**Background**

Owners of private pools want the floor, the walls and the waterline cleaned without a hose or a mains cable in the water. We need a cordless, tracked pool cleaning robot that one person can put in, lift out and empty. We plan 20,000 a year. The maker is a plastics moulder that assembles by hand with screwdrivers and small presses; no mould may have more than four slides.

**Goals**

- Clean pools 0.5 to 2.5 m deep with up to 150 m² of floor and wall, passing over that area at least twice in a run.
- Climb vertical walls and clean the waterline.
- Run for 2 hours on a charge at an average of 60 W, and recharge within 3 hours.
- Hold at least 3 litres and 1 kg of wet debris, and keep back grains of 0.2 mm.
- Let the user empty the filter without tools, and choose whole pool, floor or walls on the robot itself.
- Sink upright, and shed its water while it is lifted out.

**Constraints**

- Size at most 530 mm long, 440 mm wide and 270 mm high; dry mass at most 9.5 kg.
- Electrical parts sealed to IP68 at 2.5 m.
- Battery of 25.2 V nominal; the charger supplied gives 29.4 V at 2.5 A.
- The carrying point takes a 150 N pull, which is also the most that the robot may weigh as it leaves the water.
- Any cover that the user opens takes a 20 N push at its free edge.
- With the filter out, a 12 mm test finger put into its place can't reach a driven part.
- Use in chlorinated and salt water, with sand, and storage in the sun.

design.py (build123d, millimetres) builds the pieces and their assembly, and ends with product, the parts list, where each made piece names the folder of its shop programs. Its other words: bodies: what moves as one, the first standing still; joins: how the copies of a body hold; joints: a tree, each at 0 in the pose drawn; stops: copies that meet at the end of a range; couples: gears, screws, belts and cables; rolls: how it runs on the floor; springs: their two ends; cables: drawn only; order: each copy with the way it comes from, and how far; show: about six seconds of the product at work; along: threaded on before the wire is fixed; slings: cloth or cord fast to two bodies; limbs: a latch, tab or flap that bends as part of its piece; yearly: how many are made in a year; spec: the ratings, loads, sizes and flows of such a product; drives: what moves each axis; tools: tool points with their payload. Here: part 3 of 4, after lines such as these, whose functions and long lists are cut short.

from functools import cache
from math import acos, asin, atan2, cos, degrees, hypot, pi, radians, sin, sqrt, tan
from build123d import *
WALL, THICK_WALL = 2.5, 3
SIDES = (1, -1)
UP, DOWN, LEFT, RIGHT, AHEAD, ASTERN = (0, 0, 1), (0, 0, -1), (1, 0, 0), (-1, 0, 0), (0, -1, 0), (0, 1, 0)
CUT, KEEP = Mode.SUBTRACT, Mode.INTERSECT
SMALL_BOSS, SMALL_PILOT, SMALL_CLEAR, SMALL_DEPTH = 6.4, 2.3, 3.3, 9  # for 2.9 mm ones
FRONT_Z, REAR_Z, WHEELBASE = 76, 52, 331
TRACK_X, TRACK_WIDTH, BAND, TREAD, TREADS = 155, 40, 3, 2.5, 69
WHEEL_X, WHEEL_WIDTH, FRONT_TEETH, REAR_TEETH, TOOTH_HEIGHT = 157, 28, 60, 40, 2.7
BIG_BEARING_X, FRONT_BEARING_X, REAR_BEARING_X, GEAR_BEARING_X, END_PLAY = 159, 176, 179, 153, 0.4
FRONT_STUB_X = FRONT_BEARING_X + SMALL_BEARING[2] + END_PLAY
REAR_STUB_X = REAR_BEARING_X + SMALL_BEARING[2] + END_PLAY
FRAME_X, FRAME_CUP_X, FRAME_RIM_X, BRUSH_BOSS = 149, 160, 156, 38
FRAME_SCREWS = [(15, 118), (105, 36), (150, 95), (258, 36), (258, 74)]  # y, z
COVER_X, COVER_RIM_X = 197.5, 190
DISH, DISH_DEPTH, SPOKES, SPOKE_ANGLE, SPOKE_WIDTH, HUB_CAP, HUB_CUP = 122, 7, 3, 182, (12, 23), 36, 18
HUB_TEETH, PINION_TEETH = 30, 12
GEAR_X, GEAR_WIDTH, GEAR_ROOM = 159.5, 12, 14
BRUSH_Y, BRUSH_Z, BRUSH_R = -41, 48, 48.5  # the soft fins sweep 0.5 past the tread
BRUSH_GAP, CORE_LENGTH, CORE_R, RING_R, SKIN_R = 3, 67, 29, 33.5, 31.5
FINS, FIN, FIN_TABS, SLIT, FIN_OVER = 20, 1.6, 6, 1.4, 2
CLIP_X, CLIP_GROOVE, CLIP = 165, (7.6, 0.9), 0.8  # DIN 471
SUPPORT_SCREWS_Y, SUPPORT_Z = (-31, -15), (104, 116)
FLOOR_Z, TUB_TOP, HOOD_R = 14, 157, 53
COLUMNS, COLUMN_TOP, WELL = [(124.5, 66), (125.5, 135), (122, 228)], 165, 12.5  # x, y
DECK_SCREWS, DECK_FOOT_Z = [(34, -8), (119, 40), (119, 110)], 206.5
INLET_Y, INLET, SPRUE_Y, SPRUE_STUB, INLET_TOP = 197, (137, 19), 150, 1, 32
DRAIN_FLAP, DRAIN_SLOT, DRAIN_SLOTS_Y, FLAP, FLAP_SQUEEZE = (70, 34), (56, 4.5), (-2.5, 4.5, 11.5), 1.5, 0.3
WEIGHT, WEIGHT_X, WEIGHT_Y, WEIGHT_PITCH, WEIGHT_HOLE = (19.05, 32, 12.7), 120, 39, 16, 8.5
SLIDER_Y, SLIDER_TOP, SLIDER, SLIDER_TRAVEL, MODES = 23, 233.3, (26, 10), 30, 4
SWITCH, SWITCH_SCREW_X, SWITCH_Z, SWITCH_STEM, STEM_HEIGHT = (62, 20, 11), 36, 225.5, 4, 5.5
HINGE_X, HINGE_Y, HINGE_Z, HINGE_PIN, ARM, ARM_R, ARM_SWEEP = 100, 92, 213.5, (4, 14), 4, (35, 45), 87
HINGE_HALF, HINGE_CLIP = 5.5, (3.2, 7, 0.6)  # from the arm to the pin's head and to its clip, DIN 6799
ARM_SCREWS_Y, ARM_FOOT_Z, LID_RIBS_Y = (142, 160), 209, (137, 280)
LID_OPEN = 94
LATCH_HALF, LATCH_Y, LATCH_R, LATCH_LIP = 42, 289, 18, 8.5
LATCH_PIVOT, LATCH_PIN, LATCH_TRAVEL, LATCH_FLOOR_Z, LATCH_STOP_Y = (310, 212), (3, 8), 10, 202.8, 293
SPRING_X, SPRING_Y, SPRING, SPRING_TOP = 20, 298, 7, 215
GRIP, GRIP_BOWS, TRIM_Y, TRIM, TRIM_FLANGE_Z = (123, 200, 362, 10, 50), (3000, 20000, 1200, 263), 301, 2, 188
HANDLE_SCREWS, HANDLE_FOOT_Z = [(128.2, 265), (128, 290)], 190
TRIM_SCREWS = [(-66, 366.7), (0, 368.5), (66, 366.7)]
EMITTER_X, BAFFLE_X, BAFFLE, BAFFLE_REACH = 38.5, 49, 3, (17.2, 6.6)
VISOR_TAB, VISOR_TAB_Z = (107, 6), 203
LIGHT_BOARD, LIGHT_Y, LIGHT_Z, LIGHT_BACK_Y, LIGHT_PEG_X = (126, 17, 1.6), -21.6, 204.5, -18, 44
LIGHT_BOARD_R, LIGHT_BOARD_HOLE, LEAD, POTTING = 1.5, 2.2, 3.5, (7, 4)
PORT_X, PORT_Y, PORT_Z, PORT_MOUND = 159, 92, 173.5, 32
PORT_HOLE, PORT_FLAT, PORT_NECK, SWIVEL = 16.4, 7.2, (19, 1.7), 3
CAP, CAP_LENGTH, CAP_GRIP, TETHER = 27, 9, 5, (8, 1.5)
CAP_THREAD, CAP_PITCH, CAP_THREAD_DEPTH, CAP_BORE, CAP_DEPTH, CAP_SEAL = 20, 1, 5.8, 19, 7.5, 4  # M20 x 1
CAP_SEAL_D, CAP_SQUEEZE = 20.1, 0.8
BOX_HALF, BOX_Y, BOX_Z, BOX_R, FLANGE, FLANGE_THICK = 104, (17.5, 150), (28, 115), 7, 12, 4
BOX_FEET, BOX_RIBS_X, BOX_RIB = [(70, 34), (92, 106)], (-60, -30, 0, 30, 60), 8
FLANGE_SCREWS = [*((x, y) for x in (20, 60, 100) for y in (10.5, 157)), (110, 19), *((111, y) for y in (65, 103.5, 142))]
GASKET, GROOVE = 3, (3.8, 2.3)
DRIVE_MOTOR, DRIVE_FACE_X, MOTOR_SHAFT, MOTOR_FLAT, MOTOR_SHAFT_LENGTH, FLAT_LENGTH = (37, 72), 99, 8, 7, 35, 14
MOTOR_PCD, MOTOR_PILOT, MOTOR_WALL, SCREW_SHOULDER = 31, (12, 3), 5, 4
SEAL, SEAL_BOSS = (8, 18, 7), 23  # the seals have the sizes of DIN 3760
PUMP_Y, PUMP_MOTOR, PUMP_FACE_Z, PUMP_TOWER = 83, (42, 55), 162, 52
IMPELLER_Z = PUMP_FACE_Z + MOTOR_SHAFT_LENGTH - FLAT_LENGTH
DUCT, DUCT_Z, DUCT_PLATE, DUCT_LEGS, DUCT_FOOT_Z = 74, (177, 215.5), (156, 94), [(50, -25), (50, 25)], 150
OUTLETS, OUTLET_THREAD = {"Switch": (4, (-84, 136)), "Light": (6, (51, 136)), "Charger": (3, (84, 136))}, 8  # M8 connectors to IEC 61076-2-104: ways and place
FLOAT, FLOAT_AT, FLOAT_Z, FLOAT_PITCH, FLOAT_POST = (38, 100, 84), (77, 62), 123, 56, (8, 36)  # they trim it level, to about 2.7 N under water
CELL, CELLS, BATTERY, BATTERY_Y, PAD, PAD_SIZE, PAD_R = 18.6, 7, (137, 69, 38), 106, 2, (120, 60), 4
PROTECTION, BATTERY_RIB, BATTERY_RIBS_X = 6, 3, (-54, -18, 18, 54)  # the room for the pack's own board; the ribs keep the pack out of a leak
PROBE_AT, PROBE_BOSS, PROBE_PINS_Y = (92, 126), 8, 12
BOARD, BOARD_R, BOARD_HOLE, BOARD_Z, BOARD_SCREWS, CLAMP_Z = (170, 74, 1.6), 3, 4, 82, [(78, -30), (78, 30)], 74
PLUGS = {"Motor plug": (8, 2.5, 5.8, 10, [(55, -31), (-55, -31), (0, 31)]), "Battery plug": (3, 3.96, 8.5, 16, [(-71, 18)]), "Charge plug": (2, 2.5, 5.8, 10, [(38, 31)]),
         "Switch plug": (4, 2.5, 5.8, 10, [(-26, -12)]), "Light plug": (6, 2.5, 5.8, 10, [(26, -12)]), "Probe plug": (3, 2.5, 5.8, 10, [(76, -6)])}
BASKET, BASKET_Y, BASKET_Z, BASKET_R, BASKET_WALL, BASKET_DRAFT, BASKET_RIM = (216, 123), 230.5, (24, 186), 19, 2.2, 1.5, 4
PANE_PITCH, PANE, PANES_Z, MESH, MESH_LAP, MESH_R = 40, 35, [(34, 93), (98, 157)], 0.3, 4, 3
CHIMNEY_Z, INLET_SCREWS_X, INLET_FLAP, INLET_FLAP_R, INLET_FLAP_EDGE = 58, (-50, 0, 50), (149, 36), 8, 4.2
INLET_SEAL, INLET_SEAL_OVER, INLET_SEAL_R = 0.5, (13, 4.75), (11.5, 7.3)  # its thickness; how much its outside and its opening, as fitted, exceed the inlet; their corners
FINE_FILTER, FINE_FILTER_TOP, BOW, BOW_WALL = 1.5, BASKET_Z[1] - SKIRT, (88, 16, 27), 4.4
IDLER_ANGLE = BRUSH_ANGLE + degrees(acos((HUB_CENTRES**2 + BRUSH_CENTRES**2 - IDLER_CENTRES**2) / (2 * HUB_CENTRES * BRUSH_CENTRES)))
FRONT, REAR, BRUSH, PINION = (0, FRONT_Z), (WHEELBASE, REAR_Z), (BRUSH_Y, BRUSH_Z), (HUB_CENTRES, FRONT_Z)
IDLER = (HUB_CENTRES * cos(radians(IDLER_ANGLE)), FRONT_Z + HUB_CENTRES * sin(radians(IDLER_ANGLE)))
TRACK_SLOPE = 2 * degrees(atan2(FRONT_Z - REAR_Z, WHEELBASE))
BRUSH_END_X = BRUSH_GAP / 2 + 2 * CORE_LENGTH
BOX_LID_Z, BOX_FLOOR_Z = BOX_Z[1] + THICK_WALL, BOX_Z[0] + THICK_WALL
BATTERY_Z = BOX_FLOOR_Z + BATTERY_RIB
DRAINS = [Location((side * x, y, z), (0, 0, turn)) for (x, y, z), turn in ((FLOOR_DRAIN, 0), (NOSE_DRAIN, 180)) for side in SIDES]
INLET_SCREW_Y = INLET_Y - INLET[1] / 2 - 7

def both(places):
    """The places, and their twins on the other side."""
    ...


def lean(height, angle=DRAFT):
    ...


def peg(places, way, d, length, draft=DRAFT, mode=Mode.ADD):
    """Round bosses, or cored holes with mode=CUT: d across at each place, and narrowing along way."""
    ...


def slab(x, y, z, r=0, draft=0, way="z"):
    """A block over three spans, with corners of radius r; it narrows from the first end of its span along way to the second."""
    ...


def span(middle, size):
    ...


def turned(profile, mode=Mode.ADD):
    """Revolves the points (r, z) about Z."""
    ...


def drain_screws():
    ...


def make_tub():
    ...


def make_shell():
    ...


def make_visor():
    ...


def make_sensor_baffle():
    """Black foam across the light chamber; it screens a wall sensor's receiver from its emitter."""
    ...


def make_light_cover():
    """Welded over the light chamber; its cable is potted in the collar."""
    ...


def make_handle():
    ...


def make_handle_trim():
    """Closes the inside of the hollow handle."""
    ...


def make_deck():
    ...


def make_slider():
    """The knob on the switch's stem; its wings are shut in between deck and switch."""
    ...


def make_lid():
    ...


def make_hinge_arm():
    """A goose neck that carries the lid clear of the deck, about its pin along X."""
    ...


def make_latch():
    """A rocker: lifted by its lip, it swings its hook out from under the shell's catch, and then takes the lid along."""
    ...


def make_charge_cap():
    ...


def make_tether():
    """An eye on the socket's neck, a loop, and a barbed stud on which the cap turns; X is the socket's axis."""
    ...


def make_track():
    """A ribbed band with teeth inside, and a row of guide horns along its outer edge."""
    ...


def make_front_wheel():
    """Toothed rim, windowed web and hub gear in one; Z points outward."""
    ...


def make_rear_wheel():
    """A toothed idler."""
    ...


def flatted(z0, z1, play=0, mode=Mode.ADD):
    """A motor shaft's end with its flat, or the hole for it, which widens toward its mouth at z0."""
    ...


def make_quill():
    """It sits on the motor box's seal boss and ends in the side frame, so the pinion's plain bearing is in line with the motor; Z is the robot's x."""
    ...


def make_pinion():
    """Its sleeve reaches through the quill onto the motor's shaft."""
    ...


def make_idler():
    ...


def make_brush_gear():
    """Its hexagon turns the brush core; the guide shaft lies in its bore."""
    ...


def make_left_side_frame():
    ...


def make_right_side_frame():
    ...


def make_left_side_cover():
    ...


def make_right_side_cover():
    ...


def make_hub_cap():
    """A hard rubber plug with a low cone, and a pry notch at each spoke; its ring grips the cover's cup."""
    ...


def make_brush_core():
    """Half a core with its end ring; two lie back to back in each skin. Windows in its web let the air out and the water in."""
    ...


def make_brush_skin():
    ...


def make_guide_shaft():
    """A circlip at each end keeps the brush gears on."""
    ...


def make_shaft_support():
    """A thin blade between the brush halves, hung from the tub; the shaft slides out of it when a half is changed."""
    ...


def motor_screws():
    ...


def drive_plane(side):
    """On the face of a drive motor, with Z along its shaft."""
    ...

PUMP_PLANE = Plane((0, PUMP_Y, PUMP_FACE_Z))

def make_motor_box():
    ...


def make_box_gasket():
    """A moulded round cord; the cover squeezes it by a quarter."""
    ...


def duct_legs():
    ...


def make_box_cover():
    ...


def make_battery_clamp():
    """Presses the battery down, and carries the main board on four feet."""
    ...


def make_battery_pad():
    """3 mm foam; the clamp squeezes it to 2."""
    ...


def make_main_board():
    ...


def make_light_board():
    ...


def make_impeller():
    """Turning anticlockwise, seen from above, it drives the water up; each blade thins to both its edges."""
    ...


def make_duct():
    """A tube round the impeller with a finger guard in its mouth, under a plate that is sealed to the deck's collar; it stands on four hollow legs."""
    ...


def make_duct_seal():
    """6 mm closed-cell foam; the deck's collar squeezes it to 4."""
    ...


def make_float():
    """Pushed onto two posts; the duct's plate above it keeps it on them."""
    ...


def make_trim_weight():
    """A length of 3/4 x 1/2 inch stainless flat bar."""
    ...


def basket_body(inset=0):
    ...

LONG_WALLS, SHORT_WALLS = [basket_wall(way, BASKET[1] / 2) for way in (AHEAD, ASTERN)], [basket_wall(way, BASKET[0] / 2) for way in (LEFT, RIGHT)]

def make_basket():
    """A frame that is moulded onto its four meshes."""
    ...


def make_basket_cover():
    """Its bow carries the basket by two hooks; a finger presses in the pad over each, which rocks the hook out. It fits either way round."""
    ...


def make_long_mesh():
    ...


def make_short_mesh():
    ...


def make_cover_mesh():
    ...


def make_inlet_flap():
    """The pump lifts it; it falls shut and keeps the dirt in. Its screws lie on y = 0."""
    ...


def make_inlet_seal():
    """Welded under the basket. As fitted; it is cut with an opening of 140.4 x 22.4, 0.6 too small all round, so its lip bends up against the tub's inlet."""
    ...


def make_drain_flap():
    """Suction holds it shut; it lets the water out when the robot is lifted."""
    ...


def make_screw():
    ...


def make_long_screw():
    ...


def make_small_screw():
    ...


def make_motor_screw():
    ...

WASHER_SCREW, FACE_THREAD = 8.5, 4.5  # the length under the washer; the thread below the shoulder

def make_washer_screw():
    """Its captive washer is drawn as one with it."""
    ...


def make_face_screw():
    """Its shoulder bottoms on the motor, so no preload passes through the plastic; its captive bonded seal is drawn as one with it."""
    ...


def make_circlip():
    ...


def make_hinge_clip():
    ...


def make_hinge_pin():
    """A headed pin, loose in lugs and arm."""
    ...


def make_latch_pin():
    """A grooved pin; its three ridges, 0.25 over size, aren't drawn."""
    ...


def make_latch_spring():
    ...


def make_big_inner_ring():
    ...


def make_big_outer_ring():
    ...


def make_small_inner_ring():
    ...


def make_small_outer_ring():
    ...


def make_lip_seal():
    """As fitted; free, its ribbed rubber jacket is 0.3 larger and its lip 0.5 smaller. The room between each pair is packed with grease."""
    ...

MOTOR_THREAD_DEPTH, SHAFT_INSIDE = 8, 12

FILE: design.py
def motor_case(profile):
    with BuildPart() as case:
        turned([(0, -SHAFT_INSIDE), (MOTOR_SHAFT / 2 + 0.03, -SHAFT_INSIDE), (MOTOR_SHAFT / 2 + 0.03, MOTOR_PILOT[1]), (MOTOR_PILOT[0] / 2, MOTOR_PILOT[1]), (MOTOR_PILOT[0] / 2, 0), *profile])
        peg([(*at, 0) for at in motor_screws()], DOWN, 3, MOTOR_THREAD_DEPTH, 0, CUT)
    return case.part


def make_drive_motor():
    r, length = DRIVE_MOTOR[0] / 2, DRIVE_MOTOR[1]
    return motor_case([(r - 0.5, 0), (r, -0.5), (r, -28), (r - 1.5, -28), (r - 1.5, -30), (r - 0.5, -30), (r - 0.5, 2 - length), (r - 2.5, -length), (0, -length)])


def make_pump_motor():
    r, length = PUMP_MOTOR[0] / 2, PUMP_MOTOR[1]
    return motor_case([(r - 0.5, 0), (r, -0.5), (r, -9), (r - 0.6, -9), (r - 0.6, 12 - length), (r, 12 - length), (r, 1 - length), (r - 1, -length), (0, -length)])


def make_gap_filler():
    """Poured between the pump motor and its tower, it takes the motor's heat to the wetted wall; the motor's face is at z = 0."""
    r, end = PUMP_MOTOR[0] / 2, 12 - PUMP_MOTOR[1]
    wall = lambda z: PUMP_TOWER / 2 - THICK_WALL - lean(PUMP_FACE_Z + z - BOX_Z[1] + 1, 1)
    with BuildPart() as filler:
        turned([(r, -0.5), (r, -9), (r - 0.6, -9), (r - 0.6, end), (wall(end), end), (wall(-0.5), -0.5)])
    return filler.part


def make_motor_shaft():
    with BuildPart() as shaft:
        peg([(0, 0, 0.05 - SHAFT_INSIDE)], UP, MOTOR_SHAFT, SHAFT_INSIDE - 0.05 + MOTOR_SHAFT_LENGTH - FLAT_LENGTH, 0)
        flatted(MOTOR_SHAFT_LENGTH - FLAT_LENGTH, MOTOR_SHAFT_LENGTH)
        peg([(0, 0, MOTOR_SHAFT_LENGTH)], DOWN, 3, 10, 0, CUT)
    return shaft.part


def make_battery():
    """Two rows of seven 18650 cells in a shrink sleeve, with the protection board across one end."""
    cells = BATTERY[0] - PROTECTION
    with BuildPart() as pack:
        with BuildSketch(Plane.XZ):
            with Locations((PROTECTION / 2, BATTERY[2] / 2)):
                with GridLocations((cells - CELL) / (CELLS - 1), BATTERY[2] - CELL, CELLS, 2):
                    Circle(CELL / 2)
                Rectangle(cells - 2, BATTERY[2] - CELL)
                Rectangle(cells - CELL, BATTERY[2] - 5)
            with Locations((-BATTERY[0] / 2, BATTERY[2] / 2)):
                Rectangle(PROTECTION + CELL / 2, BATTERY[2] - 4, align=(Align.MIN, Align.CENTER))
        extrude(amount=BATTERY[1] / 2, both=True)
    return pack.part


def make_leak_probe():
    """Its two pins end half a millimetre over the floor of the motor box."""
    with BuildPart() as probe:
        add(slab(span(0, 10), (-6, PROBE_PINS_Y + 4), (0, 2.5), 2))
        peg(both([(2.5, PROBE_PINS_Y, 0)]), DOWN, 1.5, PROBE_BOSS - 0.5, 0)
        peg([(0, 0, 0)], UP, SMALL_CLEAR, 2.5, 0, CUT)
    return probe.part


OUTLET_FLANGE, OUTLET_NOSE, OUTLET_BACK, COUPLER_LENGTH, COUPLER_THREAD = 3, 9, 9, 32, 7
OUTLET_CORD, OUTLET_GROOVE = 1.5, (1.95, 1.15)


def make_outlet():
    """A panel connector, with a groove for its O-ring under its flange."""
    with BuildPart() as outlet:
        with BuildSketch():
            RegularPolygon(7, 6, major_radius=False)
        extrude(amount=OUTLET_FLANGE)
        peg([(0, 0, 0)], UP, OUTLET_THREAD + 2 * OUTLET_GROOVE[0], OUTLET_GROOVE[1], 0, CUT)
        peg([(0, 0, -OUTLET_BACK)], UP, OUTLET_THREAD, OUTLET_BACK + OUTLET_FLANGE + OUTLET_NOSE, 0)
    return outlet.part


def make_outlet_ring():
    with BuildPart() as seal:
        Torus((OUTLET_THREAD + OUTLET_CORD) / 2, OUTLET_CORD / 2)
    return seal.part


def make_coupler():
    """The connector that is moulded onto a lead, with its coupling nut."""
    with BuildPart() as coupler:
        turned([(OUTLET_THREAD / 2, 0), (5, 0), (5, 11), (4.5, 11), (4.5, 22), (3, COUPLER_LENGTH), (0, COUPLER_LENGTH), (0, COUPLER_THREAD), (OUTLET_THREAD / 2, COUPLER_THREAD)])
    return coupler.part


def make_potting():
    with BuildPart() as resin:
        peg([(0, 0, POTTING[1])], DOWN, *POTTING)
        peg([(0, 0, 0)], UP, LEAD, POTTING[1], 0, CUT)
    return resin.part


def thin_nut(thread, flats, height):
    with BuildPart() as nut:
        with BuildSketch():
            RegularPolygon(flats / 2, 6, major_radius=False)
            Circle(thread / 2, mode=CUT)
        extrude(amount=height)
    return nut.part


def make_outlet_nut():
    return thin_nut(OUTLET_THREAD, 11, 3)


SOCKET_THREAD, SOCKET_BACK, SOCKET_FLANGE = 16, 20, 2
SOCKET_NOSE = CAP_DEPTH - CAP_SEAL + CAP_SQUEEZE


def make_charge_socket():
    """Z points outward from the back of its flange."""
    end, neck, back = SOCKET_FLANGE + SOCKET_NOSE, PORT_NECK[0] / 2, -PORT_NECK[1]
    with BuildPart() as socket:
        turned([(0, -SOCKET_BACK), (5, -SOCKET_BACK), (6, -12), (SOCKET_THREAD / 2, -12), (SOCKET_THREAD / 2, back), (neck, back), (neck, 0),
                (CAP / 2 - 1, 0), (CAP / 2 - 1, SOCKET_FLANGE), (CAP_THREAD / 2, SOCKET_FLANGE), (CAP_THREAD / 2, end), (6.5, end), (6.5, -3), (0, -3)])
        peg([(x, 0, -3) for x in (-2.5, 2.5)], UP, 1.6, 7, 0)
        add(slab((-1, 1), (5, 7), (-3, end - 1)))
        add(slab(span(0, SOCKET_THREAD), (PORT_FLAT - 0.15, SOCKET_THREAD), (-12, back)), mode=CUT)
    return socket.part


def make_socket_nut():
    return thin_nut(SOCKET_THREAD, 19, 4)


def make_cap_seal():
    with BuildPart() as seal:
        Cylinder(CAP_SEAL_D / 2, CAP_SEAL, align=(Align.CENTER, Align.CENTER, Align.MIN))
    return seal.part


def make_mode_switch():
    """Its top lies on z = 0."""
    with BuildPart() as switch:
        add(slab(span(0, SWITCH[0]), span(0, SWITCH[1]), (-SWITCH[2], 0), 2))
        add(slab(span(0, 2 * SWITCH_SCREW_X + 9), span(0, 9), (-7, -5), 4))
        add(slab(span(0, SLIDER_TRAVEL + 12), span(0, 7.1), (-6, -2)), mode=CUT)
        add(slab(span(0, SLIDER_TRAVEL + SWITCH_STEM + 0.4), span(0, SWITCH_STEM + 0.2), (-2, 0)), mode=CUT)
        peg([(side * SWITCH_SCREW_X, 0, -5) for side in SIDES], DOWN, SMALL_CLEAR, 2, 0, CUT)
    return switch.part


def make_switch_stem():
    with BuildPart() as stem:
        add(slab(span(0, 12), span(0, 7), (-5.95, -2.05)))
        add(slab(span(0, SWITCH_STEM), span(0, SWITCH_STEM), (-2.05, STEM_HEIGHT + 0.4)))
    return stem.part


def make_fine_filter():
    """A hood that lines the basket's walls and top, so that all the water passes it; the meshes back it."""
    floor = BASKET_Z[0] + BASKET_WALL
    with BuildPart() as liner:
        add(basket_body(BASKET_WALL + 0.1))
        add(slab((-150, 150), (100, 350), (floor, FINE_FILTER_TOP)), mode=KEEP)
        inset = BASKET_WALL + 0.1 + FINE_FILTER + lean(BASKET_Z[1] - FINE_FILTER_TOP + FINE_FILTER, BASKET_DRAFT)
        add(slab(span(0, BASKET[0] - 2 * inset), span(BASKET_Y, BASKET[1] - 2 * inset), (FINE_FILTER_TOP - FINE_FILTER, floor - 1), BASKET_R - inset, BASKET_DRAFT), mode=CUT)
    return liner.part


def header_and_plug(name):
    """The soldered header and the lead's keyed plug, drawn as one."""
    ways, pitch, depth, height, _ = PLUGS[name]
    with BuildPart() as plug:
        add(slab(span(0, ways * pitch + 2.4), span(0, depth), (0, height * 0.7)))
        add(slab(span(0, ways * pitch + 0.8), span(0, depth - 1.6), (height * 0.7, height)))
        add(slab(span(0, pitch), (0, depth / 2 + 0.6), (height * 0.4, height * 0.9)))
    return plug.part


def make_motor_plug():
    return header_and_plug("Motor plug")


def make_battery_plug():
    return header_and_plug("Battery plug")


def make_charge_plug():
    return header_and_plug("Charge plug")


def make_switch_plug():
    return header_and_plug("Switch plug")


def make_light_plug():
    return header_and_plug("Light plug")


def make_probe_plug():
    return header_and_plug("Probe plug")


# ================================================================ assembly
def axle(side, x, at, turn=0):
    """On an axle at (y, z), x from the middle, with Z outward and X turned from astern toward up."""
    return Location(Plane((side * x, *at), (0, 1, 0), (side, 0, 0))) * Rot(0, 0, side * turn)


def facing(point, way):
    """A screw's place: its head stands out along way."""
    return Location(Plane(point, z_dir=way))


def meshing(turn, count, toward):
    """How a 12-tooth gear stands that lies at the angle toward from a gear of count teeth."""
    return toward + 180 + 180 / PINION_TEETH + (toward - turn) * count / PINION_TEETH


WHEEL_TURN = -TRACK_SLOPE / 2
PINION_TURN, IDLER_TURN = meshing(WHEEL_TURN, HUB_TEETH, 0), meshing(WHEEL_TURN, HUB_TEETH, IDLER_ANGLE)
BRUSH_TURN = meshing(IDLER_TURN, PINION_TEETH, degrees(atan2(BRUSH_Z - IDLER[1], BRUSH_Y - IDLER[0]))) % 30
SLIDER_X = -SLIDER_TRAVEL / 2
PORT_FACE = PORT_X + PORT_NECK[1]
BOARD_TOP = BOARD_Z + BOARD[2]
TUB_FLOOR = FLOOR_Z + THICK_WALL

# where the screws' heads bear, by what they hold
SCREWS = {
    "flange": [facing((x, y, BOX_LID_Z), UP) for x, y in both(FLANGE_SCREWS)],
    "duct": [facing((x, y, DUCT_FOOT_Z + WALL), UP) for x, y in duct_legs()],
    "support": [facing((0, y, SUPPORT_Z[1] + THICK_WALL), UP) for y in SUPPORT_SCREWS_Y],
    "block": [facing((x, y, FLOOR_Z), DOWN) for x, y in both(BOX_FEET)],
    "handle": [facing((x, y, HANDLE_FOOT_Z - WALL), DOWN) for x, y in both(HANDLE_SCREWS)],
    "shell": [facing((x, y, COLUMN_TOP - THICK_WALL), DOWN) for x, y in both(COLUMNS)],
    **{("frame", side): [axle(side, FRAME_CUP_X + WALL, at) for at in FRAME_SCREWS] for side in SIDES},
    **{("front", side): [axle(side, FRONT_STUB_X + WALL, FRONT)] for side in SIDES},
    **{("rear", side): [facing((side * (REAR_STUB_X - WALL), *REAR), (-side, 0, 0))] for side in SIDES},
}
SMALL_SCREWS = {
    "trim": [facing((x, y, TRIM_FLANGE_Z - 2.2), DOWN) for x, y in TRIM_SCREWS],
    "visor": [facing((x, y, VISOR_TAB_Z - 2.6), DOWN) for x, y in both([VISOR_TAB])],
    "switch": [facing((side * SWITCH_SCREW_X, SLIDER_Y, SWITCH_Z - 7), DOWN) for side in SIDES],
    "deck": [facing((x, y, DECK_FOOT_Z - WALL), DOWN) for x, y in both(DECK_SCREWS)],
    "inlet": [facing((x, INLET_SCREW_Y, CHIMNEY_Z + FLAP - FLAP_SQUEEZE), UP) for x in INLET_SCREWS_X],
    "probe": [facing((*PROBE_AT, BOX_FLOOR_Z + PROBE_BOSS + 2.5), UP)],
}
WASHER_SCREWS = {
    "weights": [facing((x, WEIGHT_Y + dy, TUB_FLOOR + WEIGHT[2]), UP) for x, dy in both([(WEIGHT_X, -WEIGHT_PITCH / 2), (WEIGHT_X, WEIGHT_PITCH / 2)])],
    "drains": [facing((x, y, z - FLAP + FLAP_SQUEEZE), DOWN) for x, y, z in drain_screws()],
    **{("idler", side): [axle(side, GEAR_X + GEAR_WIDTH + 0.3, IDLER)] for side in SIDES},
}
MOTOR_FACES = [Location(drive_plane(1)), Location(drive_plane(-1)), Location(PUMP_PLANE)]
SHAFTS = [axle(1, DRIVE_FACE_X, PINION, PINION_TURN), axle(-1, DRIVE_FACE_X, PINION, PINION_TURN), Location(PUMP_PLANE)]
BIG_BEARINGS = [axle(side, BIG_BEARING_X, at) for side in SIDES for at in (FRONT, REAR)]
SMALL_BEARINGS = [axle(side, x, at) for side in SIDES for x, at in ((FRONT_BEARING_X, FRONT), (REAR_BEARING_X, REAR), (GEAR_BEARING_X, BRUSH))]
OUTLET_PLACES = {name: Location((*at, BOX_LID_Z)) for name, (_, at) in OUTLETS.items()}
PLUG_PLACES = {name: [(x, BATTERY_Y + y, BOARD_TOP) for x, y in sizes[-1]] for name, sizes in PLUGS.items()}

if __name__ == "__main__":
    track, front_wheel, rear_wheel, pinion, idler, brush_gear = make_track(), make_front_wheel(), make_rear_wheel(), make_pinion(), make_idler(), make_brush_gear()

    core, skin, hub_cap, arm, block_float, weight = make_brush_core(), make_brush_skin(), make_hub_cap(), make_hinge_arm(), make_float(), make_trim_weight()
    drain_flap, long_mesh, short_mesh, latch_spring = make_drain_flap(), make_long_mesh(), make_short_mesh(), make_latch_spring()
    screw, long_screw, small_screw, motor_screw, face_screw = make_screw(), make_long_screw(), make_small_screw(), make_motor_screw(), make_face_screw()
    washer_screw, hinge_pin, hinge_clip, latch_pin, lip_seal = make_washer_screw(), make_hinge_pin(), make_hinge_clip(), make_latch_pin(), make_lip_seal()
    quill, circlip, baffle = make_quill(), make_circlip(), make_sensor_baffle()
    big_inner, big_outer, small_inner, small_outer = make_big_inner_ring(), make_big_outer_ring(), make_small_inner_ring(), make_small_outer_ring()
    drive_motor, motor_shaft, motor_plug = make_drive_motor(), make_motor_shaft(), make_motor_plug()
    outlet, outlet_ring, outlet_nut, coupler = make_outlet(), make_outlet_ring(), make_outlet_nut(), make_coupler()
    here, basket_top = Location(), Location((0, BASKET_Y, BASKET_Z[1]))
    on_outlet = Pos(0, 0, OUTLET_FLANGE + OUTLET_NOSE - COUPLER_THREAD)
    assembly = Compound(children=[
        here * make_tub(),  # Tub-1
        here * make_shell(),  # Shell-1
        here * make_visor(),  # Visor-1
        Location((0, LIGHT_Y, LIGHT_Z), (90, 0, 0)) * make_light_board(),  # Light board-1
        *[Location(Plane((x, LIGHT_Y - LIGHT_BOARD[2], LIGHT_Z), AHEAD, RIGHT)) * baffle for x in (BAFFLE_X + BAFFLE, -BAFFLE_X)],  # Sensor baffle
        Location((0, LIGHT_BACK_Y, LIGHT_Z), (-90, 0, 0)) * make_light_cover(),  # Light cover-1
        Location((0, LIGHT_BACK_Y + 1.8, LIGHT_Z), (-90, 0, 0)) * make_potting(),  # Potting-1
        here * make_handle(),  # Handle-1
        here * make_handle_trim(),  # Handle trim-1
        here * make_deck(),  # Deck-1
        Location((0, SLIDER_Y, SWITCH_Z)) * make_mode_switch(),  # Mode switch-1
        Location((SLIDER_X, SLIDER_Y, SWITCH_Z)) * make_switch_stem(),  # Switch stem-1
        Location((SLIDER_X, SLIDER_Y, SWITCH_Z + 0.2)) * make_slider(),  # Slider-1
        here * make_lid(),  # Lid-1
        *[Location((side * HINGE_X, HINGE_Y, HINGE_Z)) * arm for side in SIDES],  # Hinge arm
        *[axle(side, HINGE_X + HINGE_HALF, (HINGE_Y, HINGE_Z)) * hinge_pin for side in SIDES],  # Hinge pin
        *[axle(side, HINGE_X - HINGE_HALF - HINGE_CLIP[2], (HINGE_Y, HINGE_Z), 90) * hinge_clip for side in SIDES],  # Hinge clip
        here * make_latch(),  # Latch-1
        *[axle(side, LATCH_HALF + 4 - LATCH_PIN[1], LATCH_PIVOT) * latch_pin for side in SIDES],  # Latch pin
        *[Location((side * SPRING_X, SPRING_Y, LATCH_FLOOR_Z)) * latch_spring for side in SIDES],  # Latch spring
        axle(1, PORT_FACE, (PORT_Y, PORT_Z)) * make_charge_socket(),  # Charge socket-1
        axle(1, PORT_X - THICK_WALL - 4, (PORT_Y, PORT_Z), 30) * make_socket_nut(),  # Socket nut-1
        axle(1, PORT_FACE + SOCKET_FLANGE, (PORT_Y, PORT_Z), 90) * make_charge_cap(),  # Charge cap-1
        axle(1, PORT_FACE + SOCKET_FLANGE + CAP_DEPTH - CAP_SEAL, (PORT_Y, PORT_Z)) * make_cap_seal(),  # Cap seal-1
        Location((PORT_X, PORT_Y, PORT_Z)) * make_tether(),  # Tether-1
        here * make_left_side_frame(),  # Left side frame-1
        here * make_right_side_frame(),  # Right side frame-1
        here * make_left_side_cover(),  # Left side cover-1
        here * make_right_side_cover(),  # Right side cover-1
        *[axle(side, COVER_X - 3.6, FRONT, SPOKE_ANGLE) * hub_cap for side in SIDES],  # Hub cap
        *[Location((0, *FRONT), turn) * Pos(TRACK_X, 0, -FRONT_Z) * track for turn in ((0, 0, 0), (-TRACK_SLOPE, 180, 0))],  # Track
        *[axle(side, WHEEL_X, FRONT, WHEEL_TURN) * front_wheel for side in SIDES],  # Front wheel
        *[axle(side, WHEEL_X, REAR, WHEEL_TURN) * rear_wheel for side in SIDES],  # Rear wheel
        *[axle(side, 0, PINION) * quill for side in SIDES],  # Quill
        *[axle(side, GEAR_X, PINION, PINION_TURN) * pinion for side in SIDES],  # Pinion
        *[axle(side, GEAR_X, IDLER, IDLER_TURN) * idler for side in SIDES],  # Idler
        *[axle(side, GEAR_X, BRUSH, BRUSH_TURN) * brush_gear for side in SIDES],  # Brush gear
        *[place * big_inner for place in BIG_BEARINGS],  # Big inner ring
        *[place * big_outer for place in BIG_BEARINGS],  # Big outer ring
        *[place * small_inner for place in SMALL_BEARINGS],  # Small inner ring
        *[place * small_outer for place in SMALL_BEARINGS],  # Small outer ring
        *[axle(side, x, BRUSH, BRUSH_TURN) * Rot(flip, 0, 0) * core for side in SIDES for x, flip in ((BRUSH_GAP / 2, 0), (BRUSH_END_X, 180))],  # Brush core
        *[axle(side, BRUSH_GAP / 2 + WALL, BRUSH, BRUSH_TURN) * Rot(0, 0, -180 / FINS) * skin for side in SIDES],  # Brush skin
        axle(1, 0, BRUSH) * make_guide_shaft(),  # Guide shaft-1
        *[axle(side, CLIP_X, BRUSH) * circlip for side in SIDES],  # Circlip
        here * make_shaft_support(),  # Shaft support-1
        here * make_motor_box(),  # Motor box-1
        Location((0, 0, BOX_Z[1] - GROOVE[1])) * make_box_gasket(),  # Box gasket-1
        here * make_box_cover(),  # Box cover-1
        *[place * drive_motor for place in MOTOR_FACES[:2]],  # Drive motor
        *[place * motor_shaft for place in SHAFTS[:2]],  # Drive shaft
        MOTOR_FACES[2] * make_pump_motor(),  # Pump motor-1
        SHAFTS[2] * motor_shaft,  # Pump rotor-1
        MOTOR_FACES[2] * make_gap_filler(),  # Gap filler-1
        *[place * Pos(0, 0, MOTOR_WALL + k * SEAL[2]) * lip_seal for place in MOTOR_FACES for k in range(2)],  # Lip seal
        Location((*PROBE_AT, BOX_FLOOR_Z + PROBE_BOSS)) * make_leak_probe(),  # Leak probe-1
        Location((0, BATTERY_Y, BATTERY_Z)) * make_battery(),  # Battery-1
        Location((0, BATTERY_Y, CLAMP_Z - PAD - 1)) * make_battery_pad(),  # Battery pad-1
        Location((0, BATTERY_Y, CLAMP_Z)) * make_battery_clamp(),  # Battery clamp-1
        Location((0, BATTERY_Y, BOARD_Z)) * make_main_board(),  # Main board-1
        *[Location(at) * motor_plug for at in PLUG_PLACES["Motor plug"]],  # Motor plug
        Location(PLUG_PLACES["Battery plug"][0]) * make_battery_plug(),  # Battery plug-1
        Location(PLUG_PLACES["Charge plug"][0]) * make_charge_plug(),  # Charge plug-1
        Location(PLUG_PLACES["Switch plug"][0]) * make_switch_plug(),  # Switch plug-1
        Location(PLUG_PLACES["Light plug"][0]) * make_light_plug(),  # Light plug-1
        Location(PLUG_PLACES["Probe plug"][0]) * make_probe_plug(),  # Probe plug-1
        OUTLET_PLACES["Switch"] * outlet,  # Switch outlet-1
        OUTLET_PLACES["Light"] * outlet,  # Light outlet-1
        OUTLET_PLACES["Charger"] * outlet,  # Charger outlet-1
        *[place * Pos(0, 0, OUTLET_GROOVE[1] / 2) * outlet_ring for place in OUTLET_PLACES.values()],  # Outlet ring
        *[place * Pos(0, 0, -THICK_WALL - 3) * outlet_nut for place in OUTLET_PLACES.values()],  # Outlet nut
        OUTLET_PLACES["Switch"] * on_outlet * coupler,  # Switch coupler-1
        OUTLET_PLACES["Light"] * on_outlet * coupler,  # Light coupler-1
        OUTLET_PLACES["Charger"] * on_outlet * coupler,  # Charger coupler-1
        Location((0, PUMP_Y, IMPELLER_Z)) * make_impeller(),  # Impeller-1
        Location((0, PUMP_Y, 0)) * make_duct(),  # Duct-1
        Location((0, PUMP_Y, DUCT_Z[1])) * make_duct_seal(),  # Duct seal-1
        *[Location((side * FLOAT_AT[0], FLOAT_AT[1], FLOAT_Z)) * block_float for side in SIDES],  # Float
        *[Location((side * WEIGHT_X, WEIGHT_Y, TUB_FLOOR)) * weight for side in SIDES],  # Trim weight
        *[place * Pos(0, 0, -FLAP) * drain_flap for place in DRAINS],  # Drain flap
        here * make_basket(),  # Basket-1
        *[wall * long_mesh for wall in LONG_WALLS],  # Long mesh
        *[wall * short_mesh for wall in SHORT_WALLS],  # Short mesh
        Location((0, INLET_SCREW_Y, CHIMNEY_Z)) * make_inlet_flap(),  # Inlet flap-1
        Location((0, INLET_Y, BASKET_Z[0] - INLET_SEAL)) * make_inlet_seal(),  # Inlet seal-1
        here * make_fine_filter(),  # Fine filter-1
        basket_top * make_basket_cover(),  # Basket cover-1
        basket_top * Pos(0, 0, -MESH) * make_cover_mesh(),  # Cover mesh-1
        *[place * screw for places in SCREWS.values() for place in places],  # Screw
        *[place * small_screw for places in SMALL_SCREWS.values() for place in places],  # Small screw
        *[facing((x, BATTERY_Y + y, BOARD_TOP), UP) * long_screw for x, y in both(BOARD_SCREWS)],  # Long screw
        *[facing((side * HINGE_X, y, ARM_FOOT_Z - ARM_R[1] + ARM_R[0]), DOWN) * long_screw for side in SIDES for y in ARM_SCREWS_Y],  # Long screw
        *[place * washer_screw for places in WASHER_SCREWS.values() for place in places],  # Washer screw
        *[place * Pos(*at, MOTOR_WALL) * face_screw for place in MOTOR_FACES for at in motor_screws()],  # Face screw
        *[place * Pos(0, 0, MOTOR_SHAFT_LENGTH + 3) * motor_screw for place in SHAFTS],  # Motor screw
    ])


# ================================================================ product
def copies(name, *numbers):
    return [f"{name}-{n}" for n in numbers]


def numbered(name, groups):
    """The names of the screws of each group."""
    keys = [key for key, places in groups.items() for _ in places]
    return {key: [f"{name}-{n + 1}" for n, k in enumerate(keys) if k == key] for key in groups}


def made(name, material, finish, **more):
    return {name: {"folder": name.lower().replace(" ", "_"), "material": material, "finish": finish, **more}}


def thread(male, d, pitch, start, end):
    return {"male": male, "d": d, "pitch": pitch, "from": list(start), "to": list(end)}


def put(names, way=UP, travel=40):
    return {"put": [names] if isinstance(names, str) else names, "from": list(way), "travel": travel}


def hinge(name, moves, at, axis=LEFT, on="frame", **more):
    return {"name": name, "type": "hinge", "on": on, "moves": moves, "at": list(at), "axis": list(axis), **more}


WHITE, SLATE, GREY, BLUE, BLACK, NATURAL = "#e9edf1 plastic", "#39434b plastic", "#4a5a66 rubber", "#0b74d8 plastic", "#15171a plastic", "#e6e4da plastic"
FACE_THREADS = [thread(False, 3, 0.5, (*at, 0), (*at, -MOTOR_THREAD_DEPTH)) for at in motor_screws()]
END_THREAD = [thread(False, 3, 0.5, (0, 0, MOTOR_SHAFT_LENGTH), (0, 0, MOTOR_SHAFT_LENGTH - 10))]
OUTLET_THREADS = [thread(True, OUTLET_THREAD, 0.5, (0, 0, 0), (0, 0, -OUTLET_BACK)), thread(True, OUTLET_THREAD, 1, (0, 0, OUTLET_FLANGE), (0, 0, OUTLET_FLANGE + OUTLET_NOSE))]
GEAR_MOTOR = "brushless gear motor 37 mm, 24 V 12 W, 50:1, 70 rpm, 1.3 N m, Hall sensors, stainless shaft"
PUMP = "brushless motor 42 mm, 24 V 45 W, 2800 rpm, 0.15 N m, Hall sensors, ground and hard-chromed stainless shaft"
SLIDE_SWITCH = "sealed four-position slide switch with detents, IP68, 30 V 0.1 A"
MESH_CLOTH = {"bought": "woven polyester monofilament filter mesh, 180 micrometres, cut to size", "material": "PET", "finish": WHITE, "flexible": True}
ACETAL = {"material": "acetal (POM)", "finish": NATURAL}
STAINLESS = {"material": "stainless steel 316", "finish": "stainless steel"}
SCREW, SMALL_SCREW, WITH_WASHER = numbered("Screw", SCREWS), numbered("Small screw", SMALL_SCREWS), numbered("Washer screw", WASHER_SCREWS)
HANDS = ((1, 1, "left", "Left"), (2, -1, "right", "Right"))

pieces = {
    **made("Tub", "ABS", SLATE), **made("Shell", "ASA", WHITE), **made("Deck", "ASA", WHITE), **made("Lid", "ASA", WHITE), **made("Slider", "ASA", WHITE),
    **made("Visor", "PC", "#07090b plastic"),  # smoked, so that the light bar and the infrared pass; drawn black
    **made("Light cover", "PC", BLACK), **made("Sensor baffle", "foam", "black foam"), **made("Light board", "FR4", "green"), **made("Main board", "FR4", "green"),
    **made("Handle", "PBT-GF30", WHITE), **made("Handle trim", "ASA", BLUE), **made("Hinge arm", "PBT-GF30", NATURAL), **made("Latch", "acetal (POM)", BLUE),
    **made("Latch spring", "stainless steel 316", "stainless steel"),
    **made("Charge cap", "PBT-GF30", BLACK, threads=[thread(False, CAP_THREAD, CAP_PITCH, (0, 0, 0), (0, 0, CAP_THREAD_DEPTH))]),
    **made("Cap seal", "silicone", "black rubber"), **made("Tether", "TPU", "black rubber"),
    **made("Left side frame", "PP-GF30", SLATE), **made("Right side frame", "PP-GF30", SLATE),
    **made("Left side cover", "ASA", WHITE), **made("Right side cover", "ASA", WHITE), **made("Hub cap", "TPU", WHITE), **made("Track", "TPU", GREY),
    **made("Front wheel", "acetal (POM)", NATURAL), **made("Rear wheel", "acetal (POM)", NATURAL),
    **made("Idler", "PBT-GF30", BLACK),
    **made("Pinion", "PBT-GF30", BLACK), **made("Quill", "acetal (POM)", NATURAL), **made("Brush gear", "acetal (POM)", NATURAL), **made("Brush core", "acetal (POM)", BLUE), **made("Brush skin", "TPE", "#33434f rubber"), **made("Shaft support", "acetal (POM)", BLACK),
    **made("Guide shaft", "stainless steel 316", "stainless steel"),
    **made("Motor box", "PC-ABS", BLACK), **made("Box cover", "PC-ABS", BLACK), **made("Box gasket", "rubber EPDM", "black rubber"),
    **made("Battery clamp", "ABS", BLACK), **made("Battery pad", "foam", "black foam"),
    **made("Impeller", "PP-GF30", BLACK), **made("Duct", "ABS", SLATE), **made("Duct seal", "foam", "black foam"),
    **made("Float", "foam", "white foam"),  # rigid expanded PP, which keeps its volume at depth
    **made("Trim weight", "stainless steel 316", "stainless steel"),
    **made("Basket", "PP", "#8b949b plastic"), **made("Basket cover", "PP", "#8b949b plastic"),
    **made("Inlet flap", "silicone", "#c9ced2 rubber"), **made("Inlet seal", "TPE", GREY), **made("Drain flap", "silicone", GREY),
    "Drive motor": {"bought": GEAR_MOTOR, "finish": "steel", "grams": 330, "threads": FACE_THREADS},
    "Drive shaft": {"bought": GEAR_MOTOR, **STAINLESS, "grams": 18, "threads": END_THREAD},
    "Pump motor": {"bought": PUMP, "finish": "blackened steel", "grams": 410, "threads": FACE_THREADS},
    "Pump rotor": {"bought": PUMP, **STAINLESS, "grams": 18, "threads": END_THREAD},
    "Battery": {"bought": "lithium-ion battery pack 7S2P 18650, 25.2 V 5.2 Ah 131 Wh, with protection board and thermistor", "finish": "#2a62b8 plastic", "grams": 720},
    "Lip seal": {"bought": "pressure-rated radial shaft seal 8x18x7, short lip, 3 bar at 3000 rpm, FKM, stainless spring", "material": "rubber FKM", "finish": "#5a3a2a rubber", "grams": 2},
    "Gap filler": {"bought": "thermally conductive potting resin, soft, 1.5 W/m K", "material": "resin", "finish": "#8b949b rubber", "grams": 26},
    "Leak probe": {"bought": "water leak probe, two stainless pins, with lead", "material": "ABS", "finish": WHITE, "grams": 2},
    **{f"{size} {part} ring": {"bought": f"open plastic ball bearing {name}, acetal rings, glass balls", **ACETAL, "grams": grams}
       for size, name, weights in (("Big", "6804, 20x32x7", (1.3, 3.2)), ("Small", "6802, 15x24x5", (0.5, 1.3))) for part, grams in zip(("inner", "outer"), weights)},
    "Mode switch": {"bought": SLIDE_SWITCH, "material": "PBT-GF30", "finish": WHITE, "grams": 18}, "Switch stem": {"bought": SLIDE_SWITCH, "material": "PBT-GF30", "finish": BLACK, "grams": 1},
    "Charge socket": {"bought": "keyed two-pole panel socket M16 with a flat, IP68, potted, 36 V 5 A", "material": "PBT-GF30", "finish": BLACK, "grams": 12,
                      "threads": [thread(True, SOCKET_THREAD, 1, (0, 0, -PORT_NECK[1]), (0, 0, -12)), thread(True, CAP_THREAD, CAP_PITCH, (0, 0, SOCKET_FLANGE), (0, 0, SOCKET_FLANGE + SOCKET_NOSE))]},
    "Socket nut": {"bought": "panel nut M16x1", "material": "PBT-GF30", "finish": BLACK, "grams": 1, "threads": [thread(False, SOCKET_THREAD, 1, (0, 0, 0), (0, 0, 4))]},
    **{f"{name} outlet": {"bought": f"panel connector M8, {ways} ways, keyed, IP68, potted, 30 V {4 if ways < 6 else 1.5} A", **STAINLESS, "grams": 7, "threads": OUTLET_THREADS} for name, (ways, _) in OUTLETS.items()},
    **{f"{name} coupler": {"bought": f"moulded cable connector M8, {ways} ways, keyed, IP68, with self-locking stainless nut", "material": "TPU", "finish": BLACK, "grams": 8,
                           "threads": [thread(False, OUTLET_THREAD, 1, (0, 0, 0), (0, 0, COUPLER_THREAD))]} for name, (ways, _) in OUTLETS.items()},
    "Outlet ring": {"bought": "ORING 8x1.5", "material": "rubber EPDM", "finish": "black rubber"},
    "Outlet nut": {"bought": "panel nut M8x0.5", **STAINLESS, "grams": 1, "threads": [thread(False, OUTLET_THREAD, 0.5, (0, 0, 0), (0, 0, 3))]},
    "Potting": {"bought": "polyurethane potting resin", "material": "resin", "finish": BLACK, "grams": 0.2},
    "Fine filter": {"bought": "washable nonwoven fine filter liner for a 4 litre basket, 1.5 thick", "material": "felt", "finish": WHITE, "grams": 30},
    "Long mesh": {**MESH_CLOTH, "grams": 2.5}, "Short mesh": {**MESH_CLOTH, "grams": 1.3}, "Cover mesh": {**MESH_CLOTH, "grams": 2.3},
    **{name: {"bought": f"JST {'XH' if pitch < 3 else 'VH'} connector, {ways} ways, header and keyed plug, {3 if pitch < 3 else 10} A", "material": "PA6", "finish": NATURAL, "grams": 2} for name, (ways, pitch, *_) in PLUGS.items()},
    "Screw": {"bought": "TAPPING 3.5x13", **STAINLESS}, "Long screw": {"bought": "TAPPING 3.5x19", **STAINLESS}, "Small screw": {"bought": "TAPPING 2.9x9.5", **STAINLESS},
    "Motor screw": {"bought": "ISO7045 M3x10", **STAINLESS},  # with a locking patch on the thread
    "Washer screw": {"bought": "pan-head tapping screw 3.5x9.5 with captive washer 11x1, ISO 10510, A4", **STAINLESS, "grams": 1.8, "threads": [thread(True, 3.5, -1.3, (0, 0, 0), (0, 0, -WASHER_SCREW))]},
    "Face screw": {"bought": "shoulder screw DIN 923 M3x6x4.5, A4, with captive bonded EPDM sealing washer", **STAINLESS, "grams": 1.5,
                   "threads": [thread(True, 3, 0.5, (0, 0, -MOTOR_WALL), (0, 0, -MOTOR_WALL - FACE_THREAD))]},
    "Circlip": {"bought": "circlip DIN 471 8x0.8, stainless", **STAINLESS, "grams": 0.2, "flexible": True}, "Hinge clip": {"bought": "DIN6799 3.2", **STAINLESS},
    "Hinge pin": {"bought": "clevis pin 4x14 with a groove for an E-clip, A4", **STAINLESS, "grams": 1.6}, "Latch pin": {"bought": "grooved pin ISO 8745 3x8, A4", **STAINLESS, "grams": 0.4},
}

bodies = {
    "frame": ["Tub-1"],
    "impeller": ["Impeller-1", "Pump rotor-1", "Motor screw-3"],
    "lid": ["Lid-1", "Hinge arm-1", "Hinge arm-2", "Latch spring-1", "Latch spring-2", *copies("Long screw", 5, 6, 7, 8)],
    "latch": ["Latch-1", "Latch pin-1", "Latch pin-2"],
    "slider": ["Slider-1", "Switch stem-1"],
    "cap": ["Charge cap-1", "Cap seal-1"],
    "basket": ["Basket-1", "Basket cover-1", "Long mesh-1", "Long mesh-2", "Short mesh-1", "Short mesh-2", "Cover mesh-1", "Inlet flap-1", "Inlet seal-1", "Fine filter-1", *SMALL_SCREW["inlet"]],
}
joints = [
    hinge("pump", "impeller", (0, PUMP_Y, IMPELLER_Z), UP),
    hinge("latch", "latch", (0, *LATCH_PIVOT), on="lid", range=[0, LATCH_TRAVEL]),
    hinge("lid", "lid", (0, HINGE_Y, HINGE_Z), range=[0, LID_OPEN], after={"latch": LATCH_TRAVEL}, holds_by="hand"),
    {"name": "mode", "type": "slide", "on": "frame", "moves": "slider", "at": [SLIDER_X, SLIDER_Y, SWITCH_Z], "axis": list(LEFT), "range": [0, SLIDER_TRAVEL], "holds_by": ["Mode switch-1", "Switch stem-1"]},
    {"name": "cap", "type": "screw", "on": "frame", "moves": "cap", "at": [PORT_FACE, PORT_Y, PORT_Z], "axis": list(LEFT), "pitch": CAP_PITCH, "range": [0, 1800], "comes_out": True, "holds_by": ["Cap seal-1", "Charge socket-1"]},
    {"name": "basket", "type": "slide", "on": "frame", "moves": "basket", "at": [0, BASKET_Y, BASKET_Z[0]], "axis": list(UP), "range": [0, 215], "comes_out": True, "holds_by": "hand", "after": {"latch": LATCH_TRAVEL, "lid": LID_OPEN}},
]
joins = [
    ["Light cover-1", "Visor-1", "weld"], ["Slider-1", "Switch stem-1", "press"], ["Cap seal-1", "Charge cap-1", "press"], ["Potting-1", "Light cover-1", "glue"], ["Gap filler-1", "Box cover-1", "glue"],
    ["Duct seal-1", "Duct-1", "glue"], ["Battery pad-1", "Battery clamp-1", "glue"], ["Basket cover-1", "Basket-1", "snap"], ["Cover mesh-1", "Basket cover-1", "weld"], ["Inlet seal-1", "Basket-1", "weld"],
    *[[f"Lip seal-{n}", "Motor box-1" if n < 5 else "Box cover-1", "press"] for n in range(1, 7)],
    *[[f"{name}-{n + 1}", "Main board-1", "solder"] for name, places in PLUG_PLACES.items() for n in range(len(places))],
]
couples, drives, sides = [], [], []
for n, side, hand, Hand in HANDS:
    out, inward, x = (side, 0, 0), (-side, 0, 0), side * GEAR_X
    frame, cover = f"{Hand} side frame-1", f"{Hand} side cover-1"
    big, small, at_brush, cores = (2 * n - 1, 2 * n), (3 * n - 2, 3 * n - 1), 3 * n, copies("Brush core", 2 * n - 1, 2 * n)
    bearing = lambda size, k: [f"{size} inner ring-{k}", f"{size} outer ring-{k}"]
    bodies |= {
        f"{hand} pinion": [f"Pinion-{n}", f"Drive shaft-{n}", f"Motor screw-{n}"],
        f"{hand} wheel": [f"Front wheel-{n}", f"Big outer ring-{big[0]}", f"Small outer ring-{small[0]}"],
        f"{hand} rear wheel": [f"Rear wheel-{n}", f"Big outer ring-{big[1]}", f"Small outer ring-{small[1]}"],
        f"{hand} idler": [f"Idler-{n}"],
        f"{hand} brush": [f"Brush gear-{n}", f"Brush skin-{n}", *cores, f"Small inner ring-{at_brush}"],
    }
    joints += [hinge(f"{hand} {name}", f"{hand} {name}", (x, *at)) for name, at in (("pinion", PINION), ("wheel", FRONT), ("rear wheel", REAR), ("idler", IDLER), ("brush", BRUSH))]
    couples += [
        {"follows": f"{hand} pinion", "drive": f"{hand} wheel", "ratio": -HUB_TEETH / PINION_TEETH, "between": [f"Pinion-{n}", f"Front wheel-{n}"]},
        {"follows": f"{hand} idler", "drive": f"{hand} wheel", "ratio": -HUB_TEETH / PINION_TEETH, "between": [f"Idler-{n}", f"Front wheel-{n}"]},
        {"follows": f"{hand} brush", "drive": f"{hand} idler", "ratio": -1, "between": [f"Brush gear-{n}", f"Idler-{n}"]},
        {"follows": f"{hand} rear wheel", "drive": f"{hand} wheel", "between": [f"Rear wheel-{n}", f"Front wheel-{n}"], "belt": f"Track-{n}"},
    ]
    drives.append({"joint": f"{hand} wheel", "by": [f"Drive motor-{n}", f"Drive shaft-{n}"], "rated": 2.8, "peak": 5.4, "speed": 168})
    joins += [
        *[[ring_, wheel, "press"] for wheel, *rings in (bodies[f"{hand} wheel"], bodies[f"{hand} rear wheel"]) for ring_ in rings],
        [f"Small outer ring-{at_brush}", frame, "press"], [f"Quill-{n}", "Motor box-1", "press"], *[[core_, f"Brush skin-{n}", "press"] for core_ in cores],
        [f"Hub cap-{n}", cover, "press"], [f"Latch pin-{n}", "Latch-1", "press"], [f"Float-{n}", "Box cover-1", "press"],
        [f"Long mesh-{n}", "Basket-1", "overmould"], [f"Short mesh-{n}", "Basket-1", "overmould"], [f"Sensor baffle-{n}", "Light board-1", "glue"],
        [f"Circlip-{n}", "Guide shaft-1", "snap"], [f"Hinge clip-{n}", f"Hinge pin-{n}", "snap"],
    ]
    sides += [
        {"group": f"{hand} brush half", "steps": [put(f"Brush skin-{n}"), put(cores[0], inward, 75), put(cores[1], out, 75)]}, put(f"@{hand} brush half", out, 175),
        {"group": f"{hand} frame", "steps": [put(frame), put(bearing("Small", at_brush), out)]}, put(f"@{hand} frame", out), put(SCREW["frame", side], out),
        put(f"Pinion-{n}", out, 60), put(f"Motor screw-{n}", out, 60), put(f"Brush gear-{n}", out, 60), put(f"Circlip-{n}", out),
        put(f"Idler-{n}", out), put(WITH_WASHER["idler", side], out),
        {"group": f"{hand} front", "steps": [put(f"Front wheel-{n}"), put(bearing("Big", big[0]), inward), put(bearing("Small", small[0]), out)]}, put(f"@{hand} front", out, 50),
        {"group": f"{hand} rear", "steps": [put(f"Rear wheel-{n}"), put(bearing("Big", big[1]), inward), put(bearing("Small", small[1]), out)]}, put(f"@{hand} rear", out, 50),
        put(f"Track-{n}", out, 50), put(cover, out), put(SCREW["front", side], out), put(SCREW["rear", side], inward, 55), put(f"Hub cap-{n}", out),
    ]
drives.append({"joint": "pump", "by": ["Pump motor-1", "Pump rotor-1"], "rated": 0.15, "peak": 0.2, "speed": 16800})


def motor_steps(n, way, motor, path):
    """A motor goes in from the dry side; its screws and seals follow from the wet one."""
    return [{"put": motor, "path": path}, put(copies("Face screw", *range(3 * n - 2, 3 * n + 1)), way), put(f"Lip seal-{2 * n - 1}", way), put(f"Lip seal-{2 * n}", way)]


order = [
    put("Tub-1"), put(copies("Drain flap", 1, 2, 3, 4), DOWN, 110), put(WITH_WASHER["drains"], DOWN, 110),
    put(["Trim weight-1", "Trim weight-2"], UP, 160), put(WITH_WASHER["weights"], UP, 150),
    {"group": "shaft", "steps": [put("Shaft support-1"), put("Guide shaft-1", LEFT, 180)]}, put("@shaft", DOWN, 120), put(SCREW["support"], UP, 60),
    {"group": "block", "steps": [
        put("Motor box-1"), put("Leak probe-1", UP, 90), put(SMALL_SCREW["probe"], UP, 90),
        *motor_steps(1, LEFT, ["Drive motor-1", "Drive shaft-1"], [[-40, 0, 0], [0, 0, 70]]), *motor_steps(2, RIGHT, ["Drive motor-2", "Drive shaft-2"], [[40, 0, 0], [0, 0, 70]]),
        put("Battery-1", UP, 90), {"group": "clamp", "steps": [put("Battery clamp-1"), put("Battery pad-1", DOWN)]}, put("@clamp", UP, 60),
        {"group": "board", "steps": [put("Main board-1"), put([f"{name}-{n + 1}" for name, places in PLUG_PLACES.items() for n in range(len(places))])]}, put("@board", UP, 50),
        put(copies("Long screw", 1, 2, 3, 4), UP, 60), put("Box gasket-1"),
        {"group": "cover", "steps": [put("Box cover-1"), *motor_steps(3, UP, ["Pump motor-1", "Pump rotor-1"], [[0, 0, -95]]), {"put": ["Gap filler-1"], "in_place": "poured"},
                                     put(copies("Outlet ring", 1, 2, 3)), put([f"{name} outlet-1" for name in OUTLETS]), put(copies("Outlet nut", 1, 2, 3), DOWN)]},
        # the cover stands on its rear edge while its four leads are plugged in
        put("@cover"), put(SCREW["flange"]), put(["Float-1", "Float-2"], UP, 100), put("Duct-1", UP, 60), put(SCREW["duct"], UP, 80), put("Impeller-1"), put("Motor screw-3"), put("Duct seal-1")]},
    put("@block", UP, 160), put("Quill-1", LEFT, 60), put("Quill-2", RIGHT, 60),
    {"group": "top", "steps": [
        {"group": "lid", "steps": [
            put("Lid-1"), put(["Hinge arm-1", "Hinge arm-2"], DOWN), put(copies("Long screw", 5, 6, 7, 8), DOWN), put(["Latch spring-1", "Latch spring-2"]),
            {**put("Latch-1"), "turn": {"at": [0, *LATCH_PIVOT], "axis": list(LEFT), "angle": LATCH_TRAVEL}},
            *[{"put": [f"Latch pin-{n}"], "path": [[side * 9, 0, 0], [0, 0, -40]]} for n, side, *_ in HANDS]]},
        {"group": "deck", "steps": [put("Deck-1"), put("Slider-1", DOWN), put(["Mode switch-1", "Switch stem-1"], DOWN), put(SMALL_SCREW["switch"], DOWN)]},
        put("@deck"), put("@lid", ASTERN, 70), put("Hinge pin-1", LEFT), put("Hinge pin-2", RIGHT), put(["Hinge clip-1", "Hinge clip-2"], DOWN, 60),
        {"group": "shell", "steps": [
            put("Shell-1"),
            {"group": "visor", "steps": [put("Visor-1"), {"group": "light", "steps": [put("Light board-1"), put(["Sensor baffle-1", "Sensor baffle-2"], AHEAD)]}, put("@light", ASTERN),
                                         put("Light cover-1", ASTERN), {"put": ["Potting-1"], "in_place": "poured"}]},
            put("@visor", AHEAD, 170), put(SMALL_SCREW["visor"], DOWN, 60),
            {"group": "handle", "steps": [put("Handle-1"), put("Handle trim-1", DOWN, 50), put(SMALL_SCREW["trim"], DOWN)]}, put("@handle", UP, 60), put(SCREW["handle"], DOWN, 60),
            # the tether's eye is slipped over the socket, and its strap is bent round until the stud snaps into the cap
            {"group": "port", "steps": [put("Charge socket-1"), {"group": "cap", "steps": [put("Charge cap-1"), put("Cap seal-1", RIGHT)]}, put("@cap", LEFT), {"put": ["Tether-1"], "in_place": "threaded"}]},
            put("@port", LEFT), put("Socket nut-1", RIGHT)]},
        # the catch cams the latch's hook aside as it passes
        put("@shell", DOWN, 70), put(SMALL_SCREW["deck"], DOWN, 70)]},
    {"group": "basket", "steps": [
        put(["Long mesh-1", "Long mesh-2", "Short mesh-1", "Short mesh-2"]), put("Basket-1", DOWN, 170), put("Inlet seal-1", DOWN), put("Inlet flap-1", UP, 140), put(SMALL_SCREW["inlet"], UP, 150), put("Fine filter-1", UP, 170),
        {"group": "basket lid", "steps": [put("Basket cover-1"), put("Cover mesh-1", DOWN)]}, put("@basket lid")]},
    # the top is held 150 above its seat while the couplers of its three leads are screwed on
    put("@basket", UP, 180), put([f"{name} coupler-1" for name in OUTLETS]), put("@top", UP, 100), put(SCREW["shell"], DOWN, 170),
    # the block is screwed down last, where quills and side frames have put it
    *sides, put(SCREW["block"], DOWN),
]


def cable(d, finish, *points):
    return {"d": d, "finish": finish, "through": [["frame", list(at), list(way)] for at, way in points]}


def laid(d, finish, start, points, end):
    """A lead in a smooth curve through its points; start and end are a place and a way."""
    places = [start[0], *points, end[0]]
    ways = [[round(v, 2) for v in (Vector(b) - Vector(at)).normalized() + (Vector(at) - Vector(a)).normalized()] for a, at, b in zip(places, places[1:], places[2:])]
    return cable(d, finish, start, *zip(points, ways), end)

def plug_top(name, n=0, dx=0):
    x, y, z = PLUG_PLACES[name][n]
    return (x + dx, y, z + PLUGS[name][3]), DOWN


DRIVE_END_X, PUMP_END_Z = DRIVE_FACE_X - DRIVE_MOTOR[1], PUMP_FACE_Z - PUMP_MOTOR[1]
MOTOR_LEADS = ((-6, 1.6, "blue rubber"), (4, 1.1, "grey rubber"))  # place on the plug, thickness and colour of the flat leads for phases and Hall sensors


def battery_lead(k, d, finish):
    """Out of the pack's end, round the board's edge and down into the plug."""
    y, wide = PLUG_PLACES["Battery plug"][0][1], 3 * k
    return cable(d, finish, ((-BATTERY[0] / 2, y, 59 - wide), RIGHT), ((-80, y, 59 - wide), RIGHT), ((-92 - wide, y, 71), UP), ((-92 - wide, y, 99), UP), ((-81.5, y, 109.5 + wide), LEFT),
                 plug_top("Battery plug", 0, k * PLUGS["Battery plug"][1]))


def drive_lead(n, side, dx, d, finish):
    y, z = PINION[0] + 8 - side * dx / 2, PINION[1]
    return cable(d, finish, ((side * DRIVE_END_X, y, z), (-side, 0, 0)), ((side * 14, y, z + 13), UP), ((side * 32, y + 3, z + 30), (side, 0.3, 0)),
                 ((side * 50 + dx, y + 13, z + 28), (side * 0.5, 1, -0.4)), plug_top("Motor plug", n, dx))


def pump_lead(dx, d, finish):
    """Folded under the motor."""
    fold = [(-dx, y, z) for y, z in ((88, 100), (72, 100), (65, 94), (72, 88), (110, 88), (121, 95), (129, 103))]
    return laid(d, finish, ((-dx, PUMP_Y + 12, PUMP_END_Z), DOWN), fold, plug_top("Motor plug", 2, -dx))


def into_coupler(name):
    return (*OUTLETS[name][1], BOX_LID_Z + OUTLET_FLANGE + OUTLET_NOSE - COUPLER_THREAD + COUPLER_LENGTH), DOWN


def round_float(side):
    """The service loop of a lead from the nose: round the front of a float and aft along its outside, under the hinge arm."""
    return [(side * x, y, z) for x, y, z in ((62, 2, 188), (92, 2, 168), (107, 18, 145), (108, 50, 134), (108, 125, 134), (106, 147, 146))]


def inner_lead(name, plug, loop, level, k, d, finish):
    """One of two leads, k = 1 above k = -1, from the back of a panel connector through a service loop to its plug on the main board."""
    (x, y), step = OUTLETS[name][1], 1.25 * k
    return laid(d, finish, ((x + step, y, BOX_LID_Z - OUTLET_BACK), DOWN), [(*at, level + step) for at in loop], plug_top(plug, 0, step))
